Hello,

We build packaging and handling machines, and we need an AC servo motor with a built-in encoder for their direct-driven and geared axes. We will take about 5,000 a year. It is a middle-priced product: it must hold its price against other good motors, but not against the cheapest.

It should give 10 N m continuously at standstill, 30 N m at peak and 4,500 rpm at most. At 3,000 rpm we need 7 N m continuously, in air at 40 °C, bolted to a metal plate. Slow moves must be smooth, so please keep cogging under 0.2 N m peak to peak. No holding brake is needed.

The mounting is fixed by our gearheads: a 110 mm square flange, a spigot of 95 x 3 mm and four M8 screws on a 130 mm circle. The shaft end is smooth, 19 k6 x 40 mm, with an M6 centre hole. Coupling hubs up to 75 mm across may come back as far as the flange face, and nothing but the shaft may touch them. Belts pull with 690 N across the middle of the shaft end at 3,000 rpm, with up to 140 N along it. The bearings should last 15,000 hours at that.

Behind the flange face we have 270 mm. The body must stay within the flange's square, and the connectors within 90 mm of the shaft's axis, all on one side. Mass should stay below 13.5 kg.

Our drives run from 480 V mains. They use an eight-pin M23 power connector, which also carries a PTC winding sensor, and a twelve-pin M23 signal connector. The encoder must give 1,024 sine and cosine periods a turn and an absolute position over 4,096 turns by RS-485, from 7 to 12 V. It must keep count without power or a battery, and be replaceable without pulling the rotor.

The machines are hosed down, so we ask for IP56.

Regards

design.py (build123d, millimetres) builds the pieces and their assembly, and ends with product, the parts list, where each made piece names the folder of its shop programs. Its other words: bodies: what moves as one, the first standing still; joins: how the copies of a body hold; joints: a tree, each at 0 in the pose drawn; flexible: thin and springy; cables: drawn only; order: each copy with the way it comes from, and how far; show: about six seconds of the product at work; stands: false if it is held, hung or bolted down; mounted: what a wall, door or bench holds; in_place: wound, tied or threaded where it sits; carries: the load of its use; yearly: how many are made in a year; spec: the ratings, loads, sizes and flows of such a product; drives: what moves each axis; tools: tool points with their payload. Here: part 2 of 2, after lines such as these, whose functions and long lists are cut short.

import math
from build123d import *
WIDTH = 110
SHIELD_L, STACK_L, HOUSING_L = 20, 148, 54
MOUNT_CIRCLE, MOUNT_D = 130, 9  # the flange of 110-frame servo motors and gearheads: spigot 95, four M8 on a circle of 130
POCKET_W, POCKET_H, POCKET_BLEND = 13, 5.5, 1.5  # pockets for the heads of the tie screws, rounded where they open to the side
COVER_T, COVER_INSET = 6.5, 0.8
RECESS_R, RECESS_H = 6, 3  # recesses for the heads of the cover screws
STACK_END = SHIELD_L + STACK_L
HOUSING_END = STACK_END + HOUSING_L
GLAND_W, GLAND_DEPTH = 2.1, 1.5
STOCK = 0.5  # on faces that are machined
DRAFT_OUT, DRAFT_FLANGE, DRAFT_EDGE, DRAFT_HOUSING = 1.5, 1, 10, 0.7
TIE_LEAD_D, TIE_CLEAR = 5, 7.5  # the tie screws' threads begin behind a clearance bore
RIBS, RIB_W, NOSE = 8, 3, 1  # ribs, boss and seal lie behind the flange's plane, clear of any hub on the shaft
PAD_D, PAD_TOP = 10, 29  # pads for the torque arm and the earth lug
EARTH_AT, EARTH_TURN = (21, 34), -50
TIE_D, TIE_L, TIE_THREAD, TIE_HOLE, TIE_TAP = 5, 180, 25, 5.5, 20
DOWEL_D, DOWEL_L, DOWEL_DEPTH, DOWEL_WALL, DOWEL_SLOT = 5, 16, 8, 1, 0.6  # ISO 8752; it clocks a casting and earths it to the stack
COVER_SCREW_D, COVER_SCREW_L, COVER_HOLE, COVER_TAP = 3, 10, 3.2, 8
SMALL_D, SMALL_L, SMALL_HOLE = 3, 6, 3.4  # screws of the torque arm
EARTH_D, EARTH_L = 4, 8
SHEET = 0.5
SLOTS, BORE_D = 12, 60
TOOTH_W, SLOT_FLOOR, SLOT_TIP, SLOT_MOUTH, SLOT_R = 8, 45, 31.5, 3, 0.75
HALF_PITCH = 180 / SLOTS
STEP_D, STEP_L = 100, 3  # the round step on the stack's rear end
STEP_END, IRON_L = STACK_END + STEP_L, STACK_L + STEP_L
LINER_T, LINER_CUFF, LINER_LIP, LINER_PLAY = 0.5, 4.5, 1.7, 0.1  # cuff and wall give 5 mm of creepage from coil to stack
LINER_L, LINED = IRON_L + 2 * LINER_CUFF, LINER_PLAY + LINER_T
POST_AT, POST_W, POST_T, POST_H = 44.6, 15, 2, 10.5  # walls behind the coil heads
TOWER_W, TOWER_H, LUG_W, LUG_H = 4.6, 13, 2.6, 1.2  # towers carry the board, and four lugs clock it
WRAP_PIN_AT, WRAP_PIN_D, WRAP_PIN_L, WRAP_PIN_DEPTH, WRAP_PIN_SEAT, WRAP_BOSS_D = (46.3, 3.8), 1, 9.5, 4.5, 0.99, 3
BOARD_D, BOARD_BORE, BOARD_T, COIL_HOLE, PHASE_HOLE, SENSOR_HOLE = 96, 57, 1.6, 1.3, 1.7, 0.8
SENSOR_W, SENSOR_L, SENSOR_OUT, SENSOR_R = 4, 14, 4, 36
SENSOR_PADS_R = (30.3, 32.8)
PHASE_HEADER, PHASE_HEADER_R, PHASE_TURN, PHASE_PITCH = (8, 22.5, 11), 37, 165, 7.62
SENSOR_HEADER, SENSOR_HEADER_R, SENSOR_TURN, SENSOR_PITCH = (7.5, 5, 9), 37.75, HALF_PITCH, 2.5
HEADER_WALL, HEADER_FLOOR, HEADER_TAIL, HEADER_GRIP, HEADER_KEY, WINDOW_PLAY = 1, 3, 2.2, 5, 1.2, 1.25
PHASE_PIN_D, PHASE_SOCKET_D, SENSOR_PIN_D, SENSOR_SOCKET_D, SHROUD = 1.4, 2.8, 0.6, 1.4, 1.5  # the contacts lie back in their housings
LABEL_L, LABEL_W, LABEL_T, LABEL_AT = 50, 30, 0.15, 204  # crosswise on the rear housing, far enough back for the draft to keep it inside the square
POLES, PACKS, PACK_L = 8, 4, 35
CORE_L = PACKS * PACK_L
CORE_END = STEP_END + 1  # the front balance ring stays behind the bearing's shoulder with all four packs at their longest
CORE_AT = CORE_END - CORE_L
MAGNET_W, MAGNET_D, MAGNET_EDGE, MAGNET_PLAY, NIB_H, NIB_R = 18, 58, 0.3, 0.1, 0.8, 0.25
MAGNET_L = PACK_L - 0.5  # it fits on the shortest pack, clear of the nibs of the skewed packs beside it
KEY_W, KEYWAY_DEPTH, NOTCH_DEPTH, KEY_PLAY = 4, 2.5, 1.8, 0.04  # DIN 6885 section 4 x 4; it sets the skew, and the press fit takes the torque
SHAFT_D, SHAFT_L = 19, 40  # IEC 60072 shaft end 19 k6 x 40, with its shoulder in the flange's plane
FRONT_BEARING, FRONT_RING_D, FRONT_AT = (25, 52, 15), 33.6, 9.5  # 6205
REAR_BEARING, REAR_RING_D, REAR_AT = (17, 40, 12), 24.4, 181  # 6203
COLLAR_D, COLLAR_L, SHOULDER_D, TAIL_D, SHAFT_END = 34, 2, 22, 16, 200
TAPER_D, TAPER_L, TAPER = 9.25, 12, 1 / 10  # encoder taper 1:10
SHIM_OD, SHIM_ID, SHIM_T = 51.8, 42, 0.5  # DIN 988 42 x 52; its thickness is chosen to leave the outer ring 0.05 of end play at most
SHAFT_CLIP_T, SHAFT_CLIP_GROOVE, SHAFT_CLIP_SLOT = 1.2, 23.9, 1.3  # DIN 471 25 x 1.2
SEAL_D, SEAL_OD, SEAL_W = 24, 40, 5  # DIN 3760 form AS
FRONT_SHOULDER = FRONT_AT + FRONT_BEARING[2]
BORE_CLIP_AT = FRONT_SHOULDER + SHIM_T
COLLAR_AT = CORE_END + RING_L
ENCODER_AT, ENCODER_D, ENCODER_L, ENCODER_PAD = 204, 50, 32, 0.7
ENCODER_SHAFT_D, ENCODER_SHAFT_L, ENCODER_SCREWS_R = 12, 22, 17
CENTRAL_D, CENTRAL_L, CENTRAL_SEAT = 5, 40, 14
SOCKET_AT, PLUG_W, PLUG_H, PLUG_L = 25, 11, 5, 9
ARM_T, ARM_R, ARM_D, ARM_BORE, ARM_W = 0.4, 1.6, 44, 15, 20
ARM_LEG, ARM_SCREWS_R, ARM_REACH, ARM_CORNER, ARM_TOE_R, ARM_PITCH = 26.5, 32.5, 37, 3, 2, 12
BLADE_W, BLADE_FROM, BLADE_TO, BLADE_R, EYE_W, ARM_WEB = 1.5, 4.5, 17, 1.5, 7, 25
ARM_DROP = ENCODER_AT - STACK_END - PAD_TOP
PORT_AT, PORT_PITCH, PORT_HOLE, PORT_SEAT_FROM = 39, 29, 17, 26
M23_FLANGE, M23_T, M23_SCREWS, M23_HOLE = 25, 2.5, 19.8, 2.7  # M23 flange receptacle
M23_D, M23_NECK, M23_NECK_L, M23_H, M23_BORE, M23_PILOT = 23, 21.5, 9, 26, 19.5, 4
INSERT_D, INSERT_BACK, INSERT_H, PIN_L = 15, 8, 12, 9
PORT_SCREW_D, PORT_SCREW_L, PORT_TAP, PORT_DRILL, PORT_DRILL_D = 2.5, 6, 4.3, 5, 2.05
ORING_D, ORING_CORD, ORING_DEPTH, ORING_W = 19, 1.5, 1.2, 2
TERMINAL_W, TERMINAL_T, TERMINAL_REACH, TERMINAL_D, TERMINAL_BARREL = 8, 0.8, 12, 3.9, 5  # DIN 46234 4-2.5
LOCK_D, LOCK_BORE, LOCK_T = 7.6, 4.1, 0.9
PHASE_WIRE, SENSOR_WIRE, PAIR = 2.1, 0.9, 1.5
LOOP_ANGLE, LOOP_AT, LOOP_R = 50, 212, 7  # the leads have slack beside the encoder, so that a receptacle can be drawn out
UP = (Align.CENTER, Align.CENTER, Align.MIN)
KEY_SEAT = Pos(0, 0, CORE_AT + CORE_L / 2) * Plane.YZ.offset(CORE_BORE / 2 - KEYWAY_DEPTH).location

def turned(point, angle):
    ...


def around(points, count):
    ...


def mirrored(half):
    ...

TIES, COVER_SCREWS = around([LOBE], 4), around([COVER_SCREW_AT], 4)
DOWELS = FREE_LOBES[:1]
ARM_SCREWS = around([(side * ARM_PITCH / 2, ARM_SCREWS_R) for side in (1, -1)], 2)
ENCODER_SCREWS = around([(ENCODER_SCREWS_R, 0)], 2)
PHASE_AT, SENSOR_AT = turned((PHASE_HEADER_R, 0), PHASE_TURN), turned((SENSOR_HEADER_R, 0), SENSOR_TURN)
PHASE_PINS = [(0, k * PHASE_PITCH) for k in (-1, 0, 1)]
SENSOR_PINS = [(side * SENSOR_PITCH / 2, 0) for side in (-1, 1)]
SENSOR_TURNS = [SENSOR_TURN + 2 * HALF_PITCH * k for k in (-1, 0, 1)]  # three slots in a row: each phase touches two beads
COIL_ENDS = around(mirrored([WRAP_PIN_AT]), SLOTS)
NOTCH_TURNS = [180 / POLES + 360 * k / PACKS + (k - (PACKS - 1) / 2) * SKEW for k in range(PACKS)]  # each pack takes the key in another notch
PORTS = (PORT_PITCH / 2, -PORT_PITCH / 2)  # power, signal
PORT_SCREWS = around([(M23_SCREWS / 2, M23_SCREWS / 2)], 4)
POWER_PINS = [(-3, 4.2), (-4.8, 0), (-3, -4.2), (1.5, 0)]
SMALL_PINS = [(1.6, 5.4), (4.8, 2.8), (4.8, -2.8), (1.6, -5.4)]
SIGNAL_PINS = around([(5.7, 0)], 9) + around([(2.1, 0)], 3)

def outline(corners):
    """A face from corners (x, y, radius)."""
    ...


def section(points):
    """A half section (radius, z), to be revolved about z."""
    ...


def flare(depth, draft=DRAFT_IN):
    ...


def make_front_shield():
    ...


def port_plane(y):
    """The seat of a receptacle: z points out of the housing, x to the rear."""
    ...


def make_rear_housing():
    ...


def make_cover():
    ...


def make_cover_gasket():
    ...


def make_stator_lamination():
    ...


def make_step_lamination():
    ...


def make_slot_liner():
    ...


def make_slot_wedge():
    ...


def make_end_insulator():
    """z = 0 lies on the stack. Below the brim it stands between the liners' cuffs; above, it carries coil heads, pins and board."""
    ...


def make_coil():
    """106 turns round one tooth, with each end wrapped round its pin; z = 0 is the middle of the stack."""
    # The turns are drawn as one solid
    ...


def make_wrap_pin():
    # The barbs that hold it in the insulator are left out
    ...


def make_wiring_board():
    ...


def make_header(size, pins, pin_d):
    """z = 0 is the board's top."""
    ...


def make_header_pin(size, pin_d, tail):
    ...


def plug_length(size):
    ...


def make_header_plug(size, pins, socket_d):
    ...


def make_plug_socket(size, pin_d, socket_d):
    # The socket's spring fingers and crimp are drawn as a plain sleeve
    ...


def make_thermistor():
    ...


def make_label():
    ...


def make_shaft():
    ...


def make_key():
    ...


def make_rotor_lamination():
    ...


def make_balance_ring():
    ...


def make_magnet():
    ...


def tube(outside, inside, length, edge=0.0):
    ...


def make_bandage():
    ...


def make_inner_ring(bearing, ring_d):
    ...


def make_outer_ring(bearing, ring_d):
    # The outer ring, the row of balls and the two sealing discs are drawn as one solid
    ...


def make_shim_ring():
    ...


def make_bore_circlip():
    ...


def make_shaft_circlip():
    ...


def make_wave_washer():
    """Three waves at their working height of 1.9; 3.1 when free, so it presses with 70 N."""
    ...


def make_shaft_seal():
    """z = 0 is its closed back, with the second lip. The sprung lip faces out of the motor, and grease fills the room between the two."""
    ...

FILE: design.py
# ---- Encoder

def make_encoder_body():
    r, p, end = ENCODER_D / 2, ENCODER_PAD, ENCODER_L
    bore = ENCODER_SHAFT_D / 2 + 0.05
    with BuildPart() as body:
        revolve(section([(bore, p), (r - 0.5, p), (r, p + 0.5), (r, 12), (r - 0.6, 12), (r - 0.6, end - 1.5), (r - 2.1, end), (4.75, end),
                         (4.75, ENCODER_SHAFT_L + 0.5), (bore, ENCODER_SHAFT_L + 0.5)]), Axis.Z)
        with Locations(*ENCODER_SCREWS):
            Cylinder(3.5, p, align=UP)
            Cylinder(SMALL_D / 2, SMALL_L + 1, align=UP, mode=Mode.SUBTRACT)
        with Locations((r - 2, 0, SOCKET_AT)):  # keyed socket
            Box(8, PLUG_W + 3, PLUG_H + 4)
        with Locations((r, 0, SOCKET_AT)):
            Box(PLUG_L - 1, PLUG_W + 0.1, PLUG_H + 0.1, mode=Mode.SUBTRACT)
            with Locations((0, 0, PLUG_H / 2)):
                Box(PLUG_L - 1, 2.1, 1.7, mode=Mode.SUBTRACT)
    return body.part


def make_encoder_shaft():
    """z = 0 is the face of the encoder's body."""
    mouth, r = SHAFT_END - ENCODER_AT, ENCODER_SHAFT_D / 2
    inside, tip = TAPER_L - 1, TAPER_D / 2 - (TAPER_L - 1) * TAPER / 2
    with BuildPart() as shaft:
        revolve(section([(2.65, mouth - inside), (tip, mouth - inside), (TAPER_D / 2 + TAPER, mouth + 2), (r, mouth + 2), (r, ENCODER_SHAFT_L),
                         (4.5, ENCODER_SHAFT_L), (4.5, CENTRAL_SEAT), (2.65, CENTRAL_SEAT)]), Axis.Z)
    return shaft.part


def make_encoder_plug():
    with BuildPart() as plug:
        Box(PLUG_L + 2, PLUG_W, PLUG_H, align=(Align.MIN, Align.CENTER, Align.CENTER))
        chamfer(plug.faces().sort_by(Axis.X)[0].edges(), 0.4)
        with Locations((1, 0, PLUG_H / 2)):
            Box(PLUG_L - 2, 2, 1.6, align=(Align.MIN, Align.CENTER, Align.CENTER))
    return plug.part


def eye_corners(side):
    """From the middle of an eye to its blade, along the outer (1) or inner (-1) edge."""
    ramp = (EYE_W - BLADE_W) / 2
    return [(ENCODER_SCREWS_R + side * EYE_W / 2, BLADE_FROM - ramp, BLADE_R), (ENCODER_SCREWS_R + side * BLADE_W / 2, BLADE_FROM, BLADE_R)]


def arm_corners(reach, toe):
    """The torque arm's plate with two eyes, and two tabs that end at reach."""
    half, w = ARM_D / 2, ARM_W / 2
    quarter = [*eye_corners(1), (ENCODER_SCREWS_R + BLADE_W / 2, half, ARM_CORNER), (w, half, 1), (w, reach, toe)]
    return around(mirrored(quarter[::-1])[::-1], 2)


def arm_window():
    """The window that parts an eye and its two blades from the plate's web."""
    return mirrored([*eye_corners(-1), (ENCODER_SCREWS_R - BLADE_W / 2, BLADE_TO, BLADE_R), (ARM_WEB / 2, BLADE_TO, BLADE_R)])


def make_torque_arm():
    """A plate on the encoder's face (z = 0) with two legs that step down to the bearing wall."""
    t, r, leg, low, root = ARM_T, ARM_R, ARM_LEG, -ARM_DROP, ARM_D / 2 + 2
    strip = [(root, 0, 0), (root, -t, 0), (leg, -t, r), (leg, low, r + t), (ARM_REACH, low, 0),
             (ARM_REACH, low + t, 0), (leg + t, low + t, r), (leg + t, 0, r + t)]
    with BuildPart() as arm:
        with BuildSketch():
            add(outline(arm_corners(root, 0)))
            Circle(ARM_BORE / 2, mode=Mode.SUBTRACT)
            with PolarLocations(0, 2):
                add(outline(arm_window()), mode=Mode.SUBTRACT)
        extrude(amount=-t)
        extrude(Plane.YZ * outline(strip), amount=ARM_W / 2, both=True)
        mirror(about=Plane.XZ)
        fillet(arm.edges().filter_by(Axis.Z).filter_by(lambda e: abs(abs(e.center().Y) - ARM_REACH) < 0.01), ARM_TOE_R)
        with Locations(*ENCODER_SCREWS, *ARM_SCREWS):
            Cylinder(SMALL_HOLE / 2, 3 * ARM_DROP, mode=Mode.SUBTRACT)
    return arm.part


# ---- Connectors, earth lug and fasteners

def make_receptacle_shell():
    """z = 0 is the underside of the flange."""
    groove = ORING_D / 2 + ORING_CORD / 2
    with BuildPart() as shell:
        with BuildSketch():
            RectangleRounded(M23_FLANGE, M23_FLANGE, 2.6)
            Circle(M23_BORE / 2 - 1, mode=Mode.SUBTRACT)
            with Locations(*PORT_SCREWS):
                Circle(M23_HOLE / 2, mode=Mode.SUBTRACT)
        extrude(amount=M23_T)
        pilot, r, neck, bore = PORT_HOLE / 2 - 0.1, M23_D / 2, M23_NECK / 2, M23_BORE / 2
        revolve(section([(INSERT_D / 2, -M23_PILOT), (pilot - 0.3, -M23_PILOT), (pilot, 0.5 - M23_PILOT), (pilot, 0), (neck, 0),
                         (neck, M23_NECK_L), (r, M23_NECK_L + 0.75), (r, M23_H - 5.75), (neck, M23_H - 5), (neck, M23_H),
                         (bore, M23_H), (bore, INSERT_H - 2), (INSERT_D / 2, INSERT_H - 2)]), Axis.Z)
        with BuildSketch():
            Circle(groove + ORING_W / 2)
            Circle(groove - ORING_W / 2, mode=Mode.SUBTRACT)
        extrude(amount=ORING_DEPTH, mode=Mode.SUBTRACT)
        with Locations((bore, 0, INSERT_H - 2)):  # key
            Box(1.6, 2, PIN_L + 4, align=UP)
    return shell.part


def make_insert(thick, thin):
    with BuildPart() as insert:
        with Locations((0, 0, -INSERT_BACK)):
            Cylinder(INSERT_D / 2, INSERT_BACK + INSERT_H, align=UP)
        with BuildSketch(Plane.XY.offset(INSERT_H)):
            for pins, d in ((thick, 2), (thin, 1)):
                if pins:
                    with Locations(*pins):
                        Circle(d / 2)
        extrude(amount=PIN_L)
    return insert.part


def make_o_ring():
    with BuildPart() as ring:
        Torus((ORING_D + ORING_CORD) / 2, ORING_CORD / 2)
    return ring.part


def make_earth_lug():
    w, t, d, barrel = TERMINAL_W, TERMINAL_T, TERMINAL_D, TERMINAL_REACH - TERMINAL_BARREL
    with BuildPart() as lug:
        with BuildSketch():
            Circle(w / 2)
            Rectangle(w / 2 + 0.1, w, align=(Align.MIN, Align.CENTER))
            Circle(EARTH_D / 2 + 0.15, mode=Mode.SUBTRACT)
        extrude(amount=t)
        for x, wide, high, r in ((w / 2, w, t, 0.3), (barrel, d, d, d / 2 - 0.02)):
            with BuildSketch(Plane.YZ.offset(x)):
                with Locations((0, high / 2)):
                    RectangleRounded(wide, high, r)
        loft()
        with BuildSketch(Plane.YZ.offset(barrel)):
            with Locations((0, d / 2)):
                Circle(d / 2)
                Circle(d / 2 - t, mode=Mode.SUBTRACT)
        extrude(amount=TERMINAL_BARREL)
    return lug.part


def make_lock_washer():
    with BuildPart() as washer:
        add(tube(LOCK_D, LOCK_BORE, LOCK_T))
        with Locations(Location((LOCK_D / 2, 0, LOCK_T / 2), (30, 0, 0))):
            Box(LOCK_D / 2 + 0.2, 0.3, 4 * LOCK_T, mode=Mode.SUBTRACT)
    return washer.part


def make_dowel():
    with BuildPart() as dowel:
        Cylinder(DOWEL_D / 2, DOWEL_L, align=UP)
        chamfer(dowel.edges().filter_by(GeomType.CIRCLE), 0.5)
        Cylinder(DOWEL_D / 2 - DOWEL_WALL, DOWEL_L, align=UP, mode=Mode.SUBTRACT)
        with Locations((DOWEL_D / 2, 0)):
            Box(DOWEL_D, DOWEL_SLOT, DOWEL_L, align=UP, mode=Mode.SUBTRACT)
    return dowel.part


PAN_HEADS = {3: (5.6, 2.4), 4: (8, 3.1), 5: (9.5, 3.7)}  # ISO 7045
CAP_HEADS = {2.5: (4.5, 2), 3: (5.5, 2.5), 5: (8.5, 4)}  # ISO 4762: head and key


def shank(d, length):
    return [(0, -length), (0.38 * d, -length), (d / 2, 0.12 * d - length), (d / 2, 0)]


def make_pan_screw(d, length):
    wide, high = PAN_HEADS[d]
    with BuildPart() as screw:
        revolve(Plane.XZ * outline([*[(r, z, 0) for r, z in shank(d, length)], (wide / 2, 0, 0), (wide / 2, high, 0.55 * high), (0, high, 0)]), Axis.Z)
        recess = [(-0.48 * d, high, 0), (-0.12 * d, 0.3 * high, 0), (0.12 * d, 0.3 * high, 0), (0.48 * d, high, 0)]
        for plane in (Plane.XZ, Plane.YZ):  # cross recess
            extrude(plane * outline(recess), amount=0.09 * d, both=True, mode=Mode.SUBTRACT)
    return screw.part


def make_cap_screw(d, length):
    wide, key = CAP_HEADS[d]
    with BuildPart() as screw:
        revolve(section([*shank(d, length), (wide / 2, 0), (wide / 2, 0.9 * d), (wide / 2 - 0.08 * d, d), (0, d)]), Axis.Z)
        with BuildSketch(Plane.XY.offset(d)):
            RegularPolygon(key / 2, 6, major_radius=False)
        extrude(amount=-0.55 * d, mode=Mode.SUBTRACT)
    return screw.part


# ---- Places

MOTOR = Plane((0, 0, WIDTH / 2), x_dir=(0, 1, 0), z_dir=(1, 0, 0)).location
FLIP = Rot(X=180)
STATOR_SHEETS, STEP_SHEETS, PACK_SHEETS = (round(length / SHEET) for length in (STACK_L, STEP_L, PACK_L))
ROTOR_SHEETS = PACKS * PACK_SHEETS
MAGNETS_AT = CORE_AT + (PACK_L - MAGNET_L) / 2
BOARD_AT = STEP_END + TOWER_H
PADS_AT = STACK_END + PAD_TOP
LABEL_SEAT = WIDTH / 2 - flare(LABEL_AT - STACK_END + STOCK, DRAFT_HOUSING)  # the housing's drafted side, under the label's middle


def at(z, xy=(0, 0), turn=0):
    return MOTOR * Pos(*xy, z) * Rot(Z=turn)


POWER, SIGNAL = (at(STACK_END) * port_plane(y).location for y in PORTS)
PLUG = at(ENCODER_AT + SOCKET_AT, (ENCODER_D / 2 - (PLUG_L - 1) / 2, 0))
EARTH = at(PADS_AT, EARTH_AT, EARTH_TURN)
PHASES, SENSOR = at(BOARD_AT + BOARD_T, PHASE_AT, PHASE_TURN), at(BOARD_AT + BOARD_T, SENSOR_AT, SENSOR_TURN)

if __name__ == "__main__":
    stator_lamination, rotor_lamination, magnet, coil = make_stator_lamination(), make_rotor_lamination(), make_magnet(), make_coil()
    liner, wedge, insulator, balance_ring = make_slot_liner(), make_slot_wedge(), make_end_insulator(), make_balance_ring()
    shell, o_ring, dowel = make_receptacle_shell(), make_o_ring(), make_dowel()
    tie_screw, cover_screw = make_pan_screw(TIE_D, TIE_L), make_pan_screw(COVER_SCREW_D, COVER_SCREW_L)
    port_screw, arm_screw = make_cap_screw(PORT_SCREW_D, PORT_SCREW_L), make_cap_screw(SMALL_D, SMALL_L)
    step_lamination, wrap_pin, thermistor = make_step_lamination(), make_wrap_pin(), make_thermistor()
    phase_pin, phase_socket = make_header_pin(PHASE_HEADER, PHASE_PIN_D, HEADER_TAIL), make_plug_socket(PHASE_HEADER, PHASE_PIN_D, PHASE_SOCKET_D)
    sensor_pin, sensor_socket = make_header_pin(SENSOR_HEADER, SENSOR_PIN_D, 0), make_plug_socket(SENSOR_HEADER, SENSOR_PIN_D, SENSOR_SOCKET_D)
    teeth = [2 * HALF_PITCH * k for k in range(SLOTS)]
    middle = SHIELD_L + IRON_L / 2
    assembly = Compound(children=[
        at(0) * make_front_shield(),  # Front shield-1
        at(STACK_END) * make_rear_housing(),  # Rear housing-1
        at(HOUSING_END) * make_cover(),  # Cover-1
        at(HOUSING_END + GLAND_DEPTH / 2) * make_cover_gasket(),  # Cover gasket-1
        *[at(SHIELD_L + k * SHEET) * stator_lamination for k in range(STATOR_SHEETS)],  # Stator lamination
        *[at(STACK_END + k * SHEET) * step_lamination for k in range(STEP_SHEETS)],  # Step lamination
        *[at(SHIELD_L - LINER_CUFF, turn=a + HALF_PITCH) * liner for a in teeth],  # Slot liner
        *[at(middle, turn=a + HALF_PITCH) * Plane.YZ.offset(SLOT_TIP + LINED).location * wedge for a in teeth],  # Slot wedge
        at(SHIELD_L) * FLIP * insulator,  # End insulator-1
        at(STEP_END) * insulator,  # End insulator-2
        *[at(STEP_END + POST_H - WRAP_PIN_DEPTH, p) * wrap_pin for p in COIL_ENDS],  # Terminal pin
        *[at(middle, turn=a) * coil for a in teeth],  # Coil
        *[at(STEP_END + SENSOR_OUT, turned((SENSOR_R, 0), a), a) * thermistor for a in SENSOR_TURNS],  # Thermistor
        at(BOARD_AT) * make_wiring_board(),  # Wiring board-1
        PHASES * make_header(PHASE_HEADER, PHASE_PINS, PHASE_PIN_D),  # Phase header-1
        *[PHASES * Pos(*p) * phase_pin for p in PHASE_PINS],  # Phase pin
        PHASES * Pos(0, 0, HEADER_FLOOR) * make_header_plug(PHASE_HEADER, PHASE_PINS, PHASE_SOCKET_D),  # Phase plug-1
        *[PHASES * Pos(*p, HEADER_FLOOR) * phase_socket for p in PHASE_PINS],  # Phase socket
        SENSOR * make_header(SENSOR_HEADER, SENSOR_PINS, SENSOR_PIN_D),  # Sensor header-1
        *[SENSOR * Pos(*p) * sensor_pin for p in SENSOR_PINS],  # Sensor pin
        SENSOR * Pos(0, 0, HEADER_FLOOR) * make_header_plug(SENSOR_HEADER, SENSOR_PINS, SENSOR_SOCKET_D),  # Sensor plug-1
        *[SENSOR * Pos(*p, HEADER_FLOOR) * sensor_socket for p in SENSOR_PINS],  # Sensor socket
        at(0) * make_shaft(),  # Shaft-1
        at(0) * KEY_SEAT * make_key(),  # Key-1
        *[at(CORE_AT + k * SHEET, turn=-NOTCH_TURNS[k // PACK_SHEETS]) * rotor_lamination for k in range(ROTOR_SHEETS)],  # Rotor lamination
        *[at(MAGNETS_AT + k * PACK_L, turn=360 * p / POLES - NOTCH_TURNS[k]) * magnet for k in range(PACKS) for p in range(POLES)],  # Magnet
        at(CORE_AT) * make_bandage(),  # Bandage-1
        at(CORE_AT) * FLIP * balance_ring,  # Balance ring-1
        at(CORE_END) * balance_ring,  # Balance ring-2
        at(FRONT_AT) * make_inner_ring(FRONT_BEARING, FRONT_RING_D),  # Front bearing inner ring-1
        at(FRONT_AT) * make_outer_ring(FRONT_BEARING, FRONT_RING_D),  # Front bearing outer ring-1
        at(REAR_AT) * make_inner_ring(REAR_BEARING, REAR_RING_D),  # Rear bearing inner ring-1
        at(REAR_AT) * make_outer_ring(REAR_BEARING, REAR_RING_D),  # Rear bearing outer ring-1
        at(FRONT_SHOULDER) * make_shim_ring(),  # Shim ring-1
        at(BORE_CLIP_AT) * make_bore_circlip(),  # Bore circlip-1
        at(FRONT_AT - SHAFT_CLIP_T) * make_shaft_circlip(),  # Shaft circlip-1
        at(NOSE + SEAL_W) * FLIP * make_shaft_seal(),  # Shaft seal-1
        at(REAR_AT + REAR_BEARING[2]) * make_wave_washer(),  # Wave washer-1
        *[at(z, p) * dowel for z in (SHIELD_L - DOWEL_DEPTH, STACK_END + DOWEL_DEPTH - DOWEL_L) for p in DOWELS],  # Dowel
        *[at(POCKET_H, p) * FLIP * tie_screw for p in TIES],  # Tie screw
        *[at(HOUSING_END + COVER_T - RECESS_H, p) * cover_screw for p in COVER_SCREWS],  # Cover screw
        at(ENCODER_AT) * make_encoder_body(),  # Encoder body-1
        at(ENCODER_AT) * make_encoder_shaft(),  # Encoder shaft-1
        at(ENCODER_AT + CENTRAL_SEAT) * make_cap_screw(CENTRAL_D, CENTRAL_L),  # Encoder screw-1
        PLUG * make_encoder_plug(),  # Encoder plug-1
        at(ENCODER_AT) * make_torque_arm(),  # Torque arm-1
        *[at(ENCODER_AT - ARM_T, p) * FLIP * arm_screw for p in ENCODER_SCREWS],  # Arm screw
        *[at(PADS_AT + ARM_T, p) * arm_screw for p in ARM_SCREWS],  # Arm screw
        POWER * shell,  # Power receptacle-1
        POWER * make_insert(POWER_PINS, SMALL_PINS),  # Power insert-1
        SIGNAL * shell,  # Signal receptacle-1
        SIGNAL * make_insert([], SIGNAL_PINS),  # Signal insert-1
        *[port * Pos(0, 0, ORING_DEPTH / 2) * o_ring for port in (POWER, SIGNAL)],  # Receptacle O-ring
        *[port * Pos(*p, M23_T) * port_screw for port in (POWER, SIGNAL) for p in PORT_SCREWS],  # Receptacle screw
        EARTH * make_earth_lug(),  # Earth lug-1
        EARTH * Pos(0, 0, TERMINAL_T) * make_lock_washer(),  # Lock washer-1
        EARTH * Pos(0, 0, TERMINAL_T + LOCK_T) * make_pan_screw(EARTH_D, EARTH_L),  # Earth screw-1
        at(0) * Plane((0, LABEL_SEAT, LABEL_AT), x_dir=(1, 0, 0), z_dir=(0, 1, 0)).location * Rot(X=DRAFT_HOUSING) * make_label(),  # Rating label-1
    ])


def copies(name, last, first=1):
    return [f"{name}-{k}" for k in range(first, last + 1)]


def spot(place, point, way):
    """A cable's point and direction, given in a piece's own coordinates."""
    p = (place * Pos(*point)).position
    return ["frame", [round(v, 2) for v in p], [round(v, 3) for v in (place * Pos(*Vector(point) + Vector(way))).position - p]]


def loop(radius, side):
    """Slack: out round the encoder at this radius, through half a turn, and back; side is 1 for power and -1 for signal."""
    place = at(LOOP_AT, turn=side * LOOP_ANGLE) * Pos(radius, 0)
    return [spot(place, (0, 0, LOOP_R), (0, side, 0)), spot(place, (0, side * LOOP_R, 0), (0, 0, -1)), spot(place, (0, 0, -LOOP_R), (0, -side, 0))]


def lead(d, colour, port, pin, *way):
    return {"d": d, "finish": f"{colour} plastic", "through": [*way, spot(port, (*pin, -INSERT_BACK), (0, 0, 1))]}


def ring_spot(radius, angle, z, way):
    """A point on a circle about the shaft; way is (outward, round, rearward)."""
    return spot(at(z, turn=angle), (radius, 0, 0), way)


def plug_spot(place, size, pin):
    return spot(place, (*pin, HEADER_FLOOR + plug_length(size) - SHROUD), (0, 0, 1))


def phase_lead(colour, tail, radius, z, pin):
    """From the phase plug half round the encoder, which is its slack, and into the power receptacle."""
    arc = [ring_spot(radius, angle, z, (0, -1, 0)) for angle in (125, 95, 65)]
    turn_in = spot(POWER, (pin[0], pin[1] - LOOP_R, -INSERT_BACK - LOOP_R), (0, 1, 0))
    return lead(PHASE_WIRE, colour, POWER, pin, plug_spot(PHASES, PHASE_HEADER, tail), *arc, turn_in)


def bead_lead(start, side, outward, *end):
    """From a thermistor bead over the next coil head."""
    radius = SENSOR_R + outward
    over = ring_spot(radius, start + side * HALF_PITCH, BOARD_AT - 1.6, (0, side, 0))
    return {"d": SENSOR_WIRE, "finish": "white plastic", "through": [ring_spot(radius, start, STEP_END + SENSOR_OUT, (0, 0, 1)), over, *end]}


def stacked(names):
    return [{"put": [names[0]]}] + [{"put": [n], "from": REAR, "travel": 3} for n in names[1:]]


def chained(names, how):
    return [[a, b, how] for a, b in zip(names, names[1:])]


def thread(d, pitch, start, end, male=False):
    return {"male": male, "d": d, "pitch": pitch, "from": list(start), "to": list(end)}


FRONT, REAR, SIDE = [-1, 0, 0], [1, 0, 0], [0, 1, 0]
STATOR = copies("Stator lamination", STATOR_SHEETS)

CORE = [copies("Rotor lamination", (k + 1) * PACK_SHEETS, k * PACK_SHEETS + 1) for k in range(PACKS)]
MAGNETS = [copies("Magnet", (k + 1) * POLES, k * POLES + 1) for k in range(PACKS)]
STEP, WRAP_PINS, BEADS = copies("Step lamination", STEP_SHEETS), copies("Terminal pin", 2 * SLOTS), copies("Thermistor", 3)
HEADER_PINS, PLUG_SOCKETS = (copies(f"Phase {part}", 3) + copies(f"Sensor {part}", 2) for part in ("pin", "socket"))
COILS, LINERS, WEDGES = (copies(name, SLOTS) for name in ("Coil", "Slot liner", "Slot wedge"))
BLACK = "#1e1e21 paint"
ENCODER = "multiturn sin/cos encoder 50 mm, 1024 periods, 4096 turns, RS-485, 7 to 12 V, taper shaft 9.25"
POWER_M23 = "M23 power flange receptacle, straight, 8 pins, 630 V 30 A"
SIGNAL_M23 = "M23 signal flange receptacle, straight, 12 pins, 160 V 7 A"
PHASE_MALE, PHASE_FEMALE = (f"{kind}, 3 poles, 7.62 mm pitch, 630 V 20 A, 150 C" for kind in ("shrouded keyed header", "keyed crimp plug"))
SENSOR_MALE, SENSOR_FEMALE = (f"{kind}, 2 poles, 2.5 mm pitch, 150 C" for kind in ("shrouded keyed surface mount header", "keyed crimp plug"))

product = {
    "name": "AC servo motor, 110 mm flange, with multiturn encoder",
    "yearly": 5000,
    "pieces": {
        "Front shield": {"folder": "front_shield", "material": "aluminium A380", "finish": BLACK},  # spigot and flange face stay bare
        "Rear housing": {"folder": "rear_housing", "material": "aluminium A380", "finish": BLACK, "threads": [
            *[thread(TIE_D, 0.8, (*p, TIE_CLEAR), (*p, TIE_TAP)) for p in TIES],
            *[thread(COVER_SCREW_D, 0.5, (*p, HOUSING_L), (*p, HOUSING_L - COVER_TAP)) for p in COVER_SCREWS]]},
        "Cover": {"folder": "cover", "material": "aluminium A380", "finish": BLACK},
        "Cover gasket": {"folder": "cover_gasket", "material": "rubber FKM", "finish": "black rubber"},
        # Only the outside of the finished stack is painted
        "Stator lamination": {"folder": "stator_lamination", "material": "electrical steel M400-50A", "finish": "#292825 paint"},
        "Step lamination": {"folder": "step_lamination", "material": "electrical steel M400-50A", "finish": "steel"},
        "Rotor lamination": {"folder": "rotor_lamination", "material": "electrical steel M400-50A", "finish": "steel"},
        "Shaft": {"folder": "shaft", "material": "steel C45", "finish": "bright steel"},
        "Balance ring": {"folder": "balance_ring", "material": "aluminium 6061-T6", "finish": "aluminium"},
        "End insulator": {"folder": "end_insulator", "material": "PPS-GF40", "finish": "black plastic"},
        "Slot liner": {"folder": "slot_liner", "material": "PPSU", "finish": "#e3c98f plastic"},
        "Slot wedge": {"folder": "slot_wedge", "material": "PPSU", "finish": "#e3c98f plastic"},
        "Wiring board": {"folder": "wiring_board", "material": "FR4", "finish": "green plastic"},
        "Torque arm": {"folder": "torque_arm", "material": "stainless spring steel 301", "finish": "stainless steel"},
        "Coil": {"bought": "enamelled copper winding wire 0.63, grade 2, class 180: 106 turns, 2.1 ohms", "material": "copper", "finish": "copper", "grams": 106},
        "Terminal pin": {"bought": "solder pin 1 x 9.5, pointed, with barbed shank, tinned", "material": "phosphor bronze", "finish": "tin", "grams": 0.06},
        "Phase header": {"bought": PHASE_MALE, "material": "PPS-GF40", "finish": "black plastic", "grams": 1.8},
        "Phase pin": {"bought": PHASE_MALE, "material": "brass", "finish": "tin", "grams": 0.15},
        "Phase plug": {"bought": PHASE_FEMALE, "material": "PPS-GF40", "finish": "white plastic", "grams": 2.2},
        "Phase socket": {"bought": PHASE_FEMALE, "material": "phosphor bronze", "finish": "tin", "grams": 0.5},
        "Sensor header": {"bought": SENSOR_MALE, "material": "PPS-GF40", "finish": "black plastic", "grams": 0.4},
        "Sensor pin": {"bought": SENSOR_MALE, "material": "brass", "finish": "tin", "grams": 0.02},
        "Sensor plug": {"bought": SENSOR_FEMALE, "material": "PPS-GF40", "finish": "white plastic", "grams": 0.25},
        "Sensor socket": {"bought": SENSOR_FEMALE, "material": "phosphor bronze", "finish": "tin", "grams": 0.1},
        "Key": {"bought": f"parallel key {KEY_W} x {KEY_W} x {CORE_L}, round ends, key steel DIN 6880", "material": "steel C45", "finish": "bright steel", "grams": 17.5},
        "Magnet": {"bought": f"NdFeB loaf magnet N38SH {MAGNET_L} x {MAGNET_W} x 4, nickel plated", "material": "neodymium", "finish": "nickel", "grams": 16.5},
        "Bandage": {"bought": "glass banding tape 0.2, epoxy prepreg, two layers", "material": "glass fibre", "finish": "#c9b86a plastic", "grams": 19},
        "Thermistor": {"bought": "bead of a triple PTC thermistor 145 C, DIN 44082, flat, sleeves and leads with reinforced insulation",
                       "material": "ceramic in PTFE sleeve", "finish": "white plastic", "grams": 0.5},
        "Front bearing inner ring": {"bought": "BEARING 6205"},
        "Front bearing outer ring": {"bought": "BEARING 6205"},
        "Rear bearing inner ring": {"bought": "BEARING 6203"},
        "Rear bearing outer ring": {"bought": "BEARING 6203"},
        "Shim ring": {"bought": f"shim ring 42 x 52 x {SHIM_T}, steel, DIN 988", "material": "steel strip, cold rolled", "finish": "steel", "grams": 2.8},
        "Bore circlip": {"bought": "bore circlip DIN 472 52 x 2, groove 55 x 2.15",
                         "material": "spring steel", "finish": "blackened spring steel", "grams": 8.5, "flexible": True},
        "Shaft circlip": {"bought": "shaft circlip DIN 471 25 x 1.2, groove 23.9 x 1.3",
                          "material": "spring steel", "finish": "blackened spring steel", "grams": 1.9, "flexible": True},
        "Shaft seal": {"bought": f"rotary shaft seal {SEAL_D} x {SEAL_OD} x {SEAL_W}, type AS, FKM, greased between its lips",
                       "material": "rubber FKM", "finish": "#4a2c20 rubber", "grams": 8},
        "Wave washer": {"bought": "wave spring washer for bearing 6203, 39.6 x 33.2 x 0.5, 70 N",
                        "material": "spring steel", "finish": "bright steel", "grams": 1.4, "flexible": True},
        "Dowel": {"bought": f"slotted spring pin ISO 8752 {DOWEL_D} x {DOWEL_L}, heavy duty", "material": "spring steel", "finish": "bright steel", "grams": 1.5},
        "Tie screw": {"bought": f"motor tie screw M{TIE_D} x {TIE_L}, pan head, 8.8, thread {TIE_THREAD} long",
                      "material": "steel", "finish": "zinc steel", "grams": 29,
                      "threads": [thread(TIE_D, 0.8, (0, 0, TIE_THREAD - TIE_L), (0, 0, -TIE_L), male=True)]},
        "Cover screw": {"bought": f"ISO7045 M{COVER_SCREW_D}x{COVER_SCREW_L}", "finish": "zinc steel"},
        "Encoder body": {"bought": ENCODER, "material": "aluminium", "finish": "aluminium", "grams": 110,
                         "threads": [thread(SMALL_D, 0.5, (*p, 0), (*p, SMALL_L + 1)) for p in ENCODER_SCREWS]},
        "Encoder shaft": {"bought": ENCODER, "material": "stainless steel", "finish": "bright steel", "grams": 20},
        "Encoder screw": {"bought": f"ISO4762 M{CENTRAL_D}x{CENTRAL_L}"},
        "Encoder plug": {"bought": "keyed crimp plug, 8 pins, 1.25 mm pitch", "material": "PA66", "finish": "white plastic", "grams": 0.6},
        "Arm screw": {"bought": f"ISO4762 M{SMALL_D}x{SMALL_L}"},
        "Power receptacle": {"bought": POWER_M23, "material": "zinc", "finish": "nickel", "grams": 34},
        "Power insert": {"bought": POWER_M23, "material": "PA66 with brass pins", "finish": "#d9782a plastic", "grams": 11},
        "Signal receptacle": {"bought": SIGNAL_M23, "material": "zinc", "finish": "nickel", "grams": 34},
        "Signal insert": {"bought": SIGNAL_M23, "material": "PBT with brass pins", "finish": "#3c8a4a plastic", "grams": 8},
        "Receptacle O-ring": {"bought": f"ORING {ORING_D}x{ORING_CORD}"},
        "Receptacle screw": {"bought": f"ISO4762 M{PORT_SCREW_D}x{PORT_SCREW_L}", "finish": "zinc steel"},
        "Earth lug": {"bought": "bare ring terminal DIN 46234 4-2.5, M4, 1 to 2.5 mm2", "material": "copper, tinned", "finish": "tin", "grams": 0.7},
        "Lock washer": {"bought": "spring lock washer M4, DIN 127 B, 4.1 x 7.6 x 0.9", "material": "zinc steel", "finish": "zinc steel", "grams": 0.2},
        "Earth screw": {"bought": f"ISO7045 M{EARTH_D}x{EARTH_L}", "finish": "zinc steel"},
        "Rating label": {"bought": "self-adhesive polyester label 50 x 30", "material": "PET", "finish": "#c8c8c8 plastic", "grams": 0.3},
    },
    "bodies": {
        "frame": ["Front shield-1"],
        "rotor": ["Shaft-1", "Key-1", *sum(CORE, []), *sum(MAGNETS, []), "Bandage-1", "Balance ring-1", "Balance ring-2", "Front bearing inner ring-1",
                  "Rear bearing inner ring-1", "Shaft circlip-1", "Encoder shaft-1", "Encoder screw-1"],
    },
    # The screws are set with locking compound, the earth screw dry; anaerobic sealant closes both ends of the stack; neither is listed
    "joins": [
        # A laser seam in each of the four grooves, and on over the step, joins every sheet; the stack is welded on a mandrel in its bore
        *chained(STATOR + STEP, "weld"),
        *[j for pack in CORE for j in chained(pack, "glue")],  # bonding varnish, baked under pressure
        *[[pack[PACK_SHEETS // 2], "Shaft-1", "press"] for pack in CORE],  # and clocked by the key
        *[[m, pack[PACK_SHEETS // 2], "glue"] for row, pack in zip(MAGNETS, CORE) for m in row],  # epoxy
        *[["Bandage-1", row[0], "glue"] for row in MAGNETS],
        ["Balance ring-1", "Shaft-1", "press"], ["Balance ring-2", "Shaft-1", "press"],  # put on at 200 C
        ["Balance ring-1", CORE[0][0], "glue"], ["Balance ring-2", CORE[-1][-1], "glue"],  # the bandage's resin
        ["Front bearing inner ring-1", "Shaft-1", "press"], ["Rear bearing inner ring-1", "Shaft-1", "press"],
        *[[n, STATOR[STATOR_SHEETS // 2], "glue"] for n in LINERS],  # impregnating varnish, which also seals the stack
        *[[w, n, "glue"] for w, n in zip(WEDGES, LINERS)],
        *[[c, n, "glue"] for c, n in zip(COILS, LINERS)],
        ["End insulator-1", STATOR[0], "glue"], ["End insulator-2", STEP[-1], "glue"],
        *[[bead, COILS[k - 1], "glue"] for k, bead in enumerate(BEADS)],
        ["Wiring board-1", "End insulator-2", "glue"],
        *[[pin, "End insulator-2", "press"] for pin in WRAP_PINS],
        *[[pin, other, "solder"] for k, pin in enumerate(WRAP_PINS) for other in (COILS[k // 2], "Wiring board-1")],
        *[[pin, "Wiring board-1", "solder"] for pin in HEADER_PINS],
        ["Dowel-1", "Front shield-1", "press"], ["Dowel-1", STATOR[4], "press"], ["Dowel-2", "Rear housing-1", "press"], ["Dowel-2", STATOR[-5], "press"],
        ["Bore circlip-1", "Front shield-1", "snap"],  # squeezed by its lugs, it springs out against the floor of its groove
        ["Shaft seal-1", "Front shield-1", "press"],  # its rubber is 0.2 oversize, and drawn as fitted
        # The plugs are held by the grip of their contacts and their own latches
        ["Encoder plug-1", "Encoder body-1", "press"], ["Phase plug-1", "Phase header-1", "press"], ["Sensor plug-1", "Sensor header-1", "press"],
        ["Rating label-1", "Rear housing-1", "glue"],
    ],
    "joints": [{"name": "shaft", "type": "hinge", "on": "frame", "moves": "rotor", "at": [0, 0, WIDTH / 2], "axis": REAR}],
    # 1.84 mWb a tooth, 106 turns and the skew give 96 V at 1,000 rpm and 1.6 N m an ampere (1.45 when hot): 10 N m at 6.9 A, 30 N m at 21 A, 4,500 rpm at 430 V.
    # As with all such motors, "rated" is the continuous stall torque and "speed" the top speed. On a flange plate at 40 C it sheds 2.7 W/K, and iron loss
    # grows to 215 W at 4,500 rpm: it holds 10 N m to 2,000 rpm (180 W, winding 120 C) and 8 N m at 3,000 rpm (205 W, 125 C); above that, rapid moves only.
    "drives": [{"joint": "shaft", "by": ["Coil-1", "Magnet-1"], "rated": 10, "peak": 30, "speed": 4500 * 6, "brake": False}],
    "tools": [{"on": "Shaft-1", "at": [-SHAFT_L / 2, 0, WIDTH / 2], "payload_kg": 70}],  # 690 N across the shaft end
    # Rails, both from the servo drive in its cabinet, which also holds the fuses, the current limit, the stop circuit and safe torque off:
    #   U, V, W: up to 480 V AC, 6.9 A, 21 A peak; power receptacle, three leads of 1.5 mm2, phase plug and header, wiring board, four coils a phase, star point.
    #   Encoder supply: 7 to 12 V DC, 0.1 A; signal receptacle, red pair, encoder plug.
    # Sine, cosine and RS-485: one pair each from the encoder plug to the signal receptacle and the drive's feedback input.
    # Thermistor: three beads in series, a strip of the board 5.5 mm clear of all live copper, sensor header and plug, two small pins of the power receptacle,
    # the drive's PTC input.
    # Earth: 1.5 mm2 to the lug on a bare pad of the housing. A spring pin bites into housing and stack, the weld seams carry it to every sheet, and the other
    # spring pin on to the shield; the faces that the tie screws clamp are bare too. The cover lands on the housing with bare machined faces.
    # Each twisted pair is drawn as one lead
    "cables": [
        *[phase_lead(colour, tail, radius, z, POWER_PINS[k])
          for colour, tail, radius, z, k in zip(("black", "brown", "grey"), PHASE_PINS, (30, 34, 38), (211, 213, 215), (0, 1, 3))],
        *[lead(SENSOR_WIRE, "white", POWER, SMALL_PINS[k], plug_spot(SENSOR, SENSOR_HEADER, pin), *loop(43 + pin[0] / 2, 1))
          for pin, k in zip(SENSOR_PINS, (3, 2))],
        *[bead_lead(start, side, 1 + side / 2, ring_spot(SENSOR_R + 1 + side / 2, SENSOR_TURN, STEP_END + SENSOR_OUT, (0, 0, -1)))
          for start, side in zip(SENSOR_TURNS[::2], (1, -1))],
        *[bead_lead(start, side, -1.5, ring_spot(pad, SENSOR_TURN, BOARD_AT, (0, side, 1)))
          for start, side, pad in zip(SENSOR_TURNS[::2], (1, -1), SENSOR_PADS_R)],
        lead(PHASE_WIRE, "#8fbf26", POWER, POWER_PINS[2], spot(EARTH, (TERMINAL_REACH - 2, 0, TERMINAL_D / 2), (1, 0, 0))),
        *[lead(PAIR, colour, SIGNAL, SIGNAL_PINS[k], spot(PLUG, (PLUG_L, y, -PLUG_H / 2), (0, 0, -1)), *loop(radius, -1))
          for colour, y, radius, k in zip(("red", "blue", "pink", "yellow"), (-3.75, -1.25, 1.25, 3.75), (29, 35, 40, 44), (7, 6, 5, 0))],
    ],
    "order": [
        # Sheets are added until the stack and each pack are within 0.25 of their length; the counts are the usual ones
        {"group": "pinned insulator", "steps": [{"put": ["End insulator-2"]}, {"put": WRAP_PINS, "from": REAR, "travel": 12}]},
        {"group": "board", "steps": [{"put": ["Wiring board-1"]}, {"put": ["Phase header-1", "Sensor header-1", *HEADER_PINS], "from": REAR, "travel": 10}]},
        {"group": "stator", "steps": [
            *stacked(STATOR + STEP),
            {"put": LINERS, "from": REAR, "travel": LINER_L},
            {"put": ["End insulator-1"], "from": FRONT, "travel": 12},
            {"put": ["@pinned insulator"], "from": REAR, "travel": 12},
            {"put": COILS, "in_place": "wound"},  # the needle wraps each start and finish round its pin
            {"put": WEDGES, "from": REAR, "travel": LINER_L + 15},
            {"put": BEADS, "from": REAR, "travel": 30},
            {"put": ["@board"], "from": REAR, "travel": 10}]},
        *[{"group": f"pack {k + 1}", "steps": stacked(pack)} for k, pack in enumerate(CORE)],
        {"group": "shield", "steps": [
            {"put": ["Front shield-1"]},
            {"put": ["Dowel-1"], "from": REAR, "travel": 20},
            {"put": ["Front bearing inner ring-1", "Front bearing outer ring-1"], "from": REAR, "travel": 25},
            {"put": ["Shim ring-1"], "from": REAR, "travel": 10},  # gauged from the outer ring to the groove's rear flank, in steps of 0.05
            {"put": ["Bore circlip-1"], "from": REAR, "travel": 10}]},
        {"group": "rotor", "steps": [
            {"put": ["Shaft-1"]},
            {"put": ["Balance ring-2"], "from": FRONT, "travel": COLLAR_AT + SHAFT_L + 5},
            {"put": ["Key-1"], "from": SIDE, "travel": 10},
            *[{"put": [f"@pack {k}"], "from": FRONT, "travel": CORE_AT + k * PACK_L + SHAFT_L + 5} for k in range(PACKS, 0, -1)],
            *[{"put": [m], "from": [0, *turned((1, 0), 360 * p / POLES - NOTCH_TURNS[k])], "travel": 10}
              for k in reversed(range(PACKS)) for p, m in enumerate(MAGNETS[k])],
            {"put": ["Balance ring-1"], "from": FRONT, "travel": CORE_AT + SHAFT_L + 5},
            {"put": ["Bandage-1"], "in_place": "wound"},
            {"put": ["Rear bearing inner ring-1", "Rear bearing outer ring-1"], "from": REAR, "travel": 30},
            {"put": ["@shield"], "from": FRONT, "travel": 75},  # a sleeve through the seal's bore presses the inner ring; the shaft stands on its rear end
            {"put": ["Shaft circlip-1"], "from": FRONT, "travel": 55},
            {"put": ["Shaft seal-1"], "from": FRONT, "travel": 55}]},
        {"group": "cover", "steps": [{"put": ["Cover-1"]}, {"put": ["Cover gasket-1"], "from": FRONT, "travel": 10}]},
        {"group": "encoder", "steps": [
            {"put": ["Encoder body-1", "Encoder shaft-1"]},
            {"put": ["Torque arm-1"], "from": FRONT, "travel": 25},
            {"put": copies("Arm screw", 2), "from": FRONT, "travel": 25}]},
        {"put": ["Rear housing-1"]},
        {"put": ["Dowel-2"], "from": FRONT, "travel": 15},
        {"put": ["Wave washer-1"], "from": FRONT, "travel": 35},
        {"put": ["@stator"], "from": FRONT, "travel": 25},
        {"put": ["@rotor"], "from": FRONT, "travel": SHAFT_END},  # a guide bar in the encoder's taper and a chuck on the shaft end hold it against the magnets' pull
        {"put": copies("Tie screw", 4), "from": FRONT, "travel": TIE_L + 15},
        {"put": copies("Receptacle O-ring", 2), "from": SIDE, "travel": 10},
        # Each receptacle comes from the bench with its leads, plugs and lug crimped on, which pass its opening one by one
        {"put": ["Power receptacle-1", "Power insert-1"], "from": SIDE, "travel": 20},
        {"put": ["Signal receptacle-1", "Signal insert-1"], "from": SIDE, "travel": 20},
        {"put": copies("Receptacle screw", 8), "from": SIDE, "travel": 40},
        {"put": ["Phase plug-1", "Sensor plug-1", *PLUG_SOCKETS], "from": REAR, "travel": 40},
        {"put": ["Earth lug-1"], "from": REAR, "travel": 35},
        {"put": ["Lock washer-1"], "from": REAR, "travel": 35},
        {"put": ["Earth screw-1"], "from": REAR, "travel": 40},
        {"put": ["@encoder"], "from": REAR, "travel": 45},
        {"put": ["Encoder screw-1"], "from": REAR, "travel": 65},
        {"put": copies("Arm screw", 6, 3), "from": REAR, "travel": 50},
        {"put": ["Encoder plug-1"], "from": SIDE, "travel": 15},
        {"put": ["@cover"], "from": REAR, "travel": 25},
        {"put": copies("Cover screw", 4), "from": REAR, "travel": 30},
        {"put": ["Rating label-1"], "from": [0, 0, 1], "travel": 10},
    ],
    "show": [{"move": {"shaft": 90}, "seconds": 0.8}, {"move": {"shaft": 270}, "seconds": 0.8},
             {"move": {"shaft": 1440}, "seconds": 2.4, "steady": True}, {"move": {"shaft": 0}, "seconds": 2}],
    "stands": False,
    "mounted": ["Front shield-1"],
    "carries": [{"on": ["Shaft-1"], "newtons": 690}],
    "spec": {"grams": 11000, "size": [283, None, WIDTH], "volts": 480, "ip": 56, "mates": [["Front shield-1", f"PCD {MOUNT_CIRCLE}"]],
             "loads": [{"joint": "shaft", "newton_metres": 30}, {"on": "Shaft-1", "newtons": 690, "way": [0, 0, -1], "at": [-SHAFT_L / 2, 0, WIDTH / 2]}]},
}
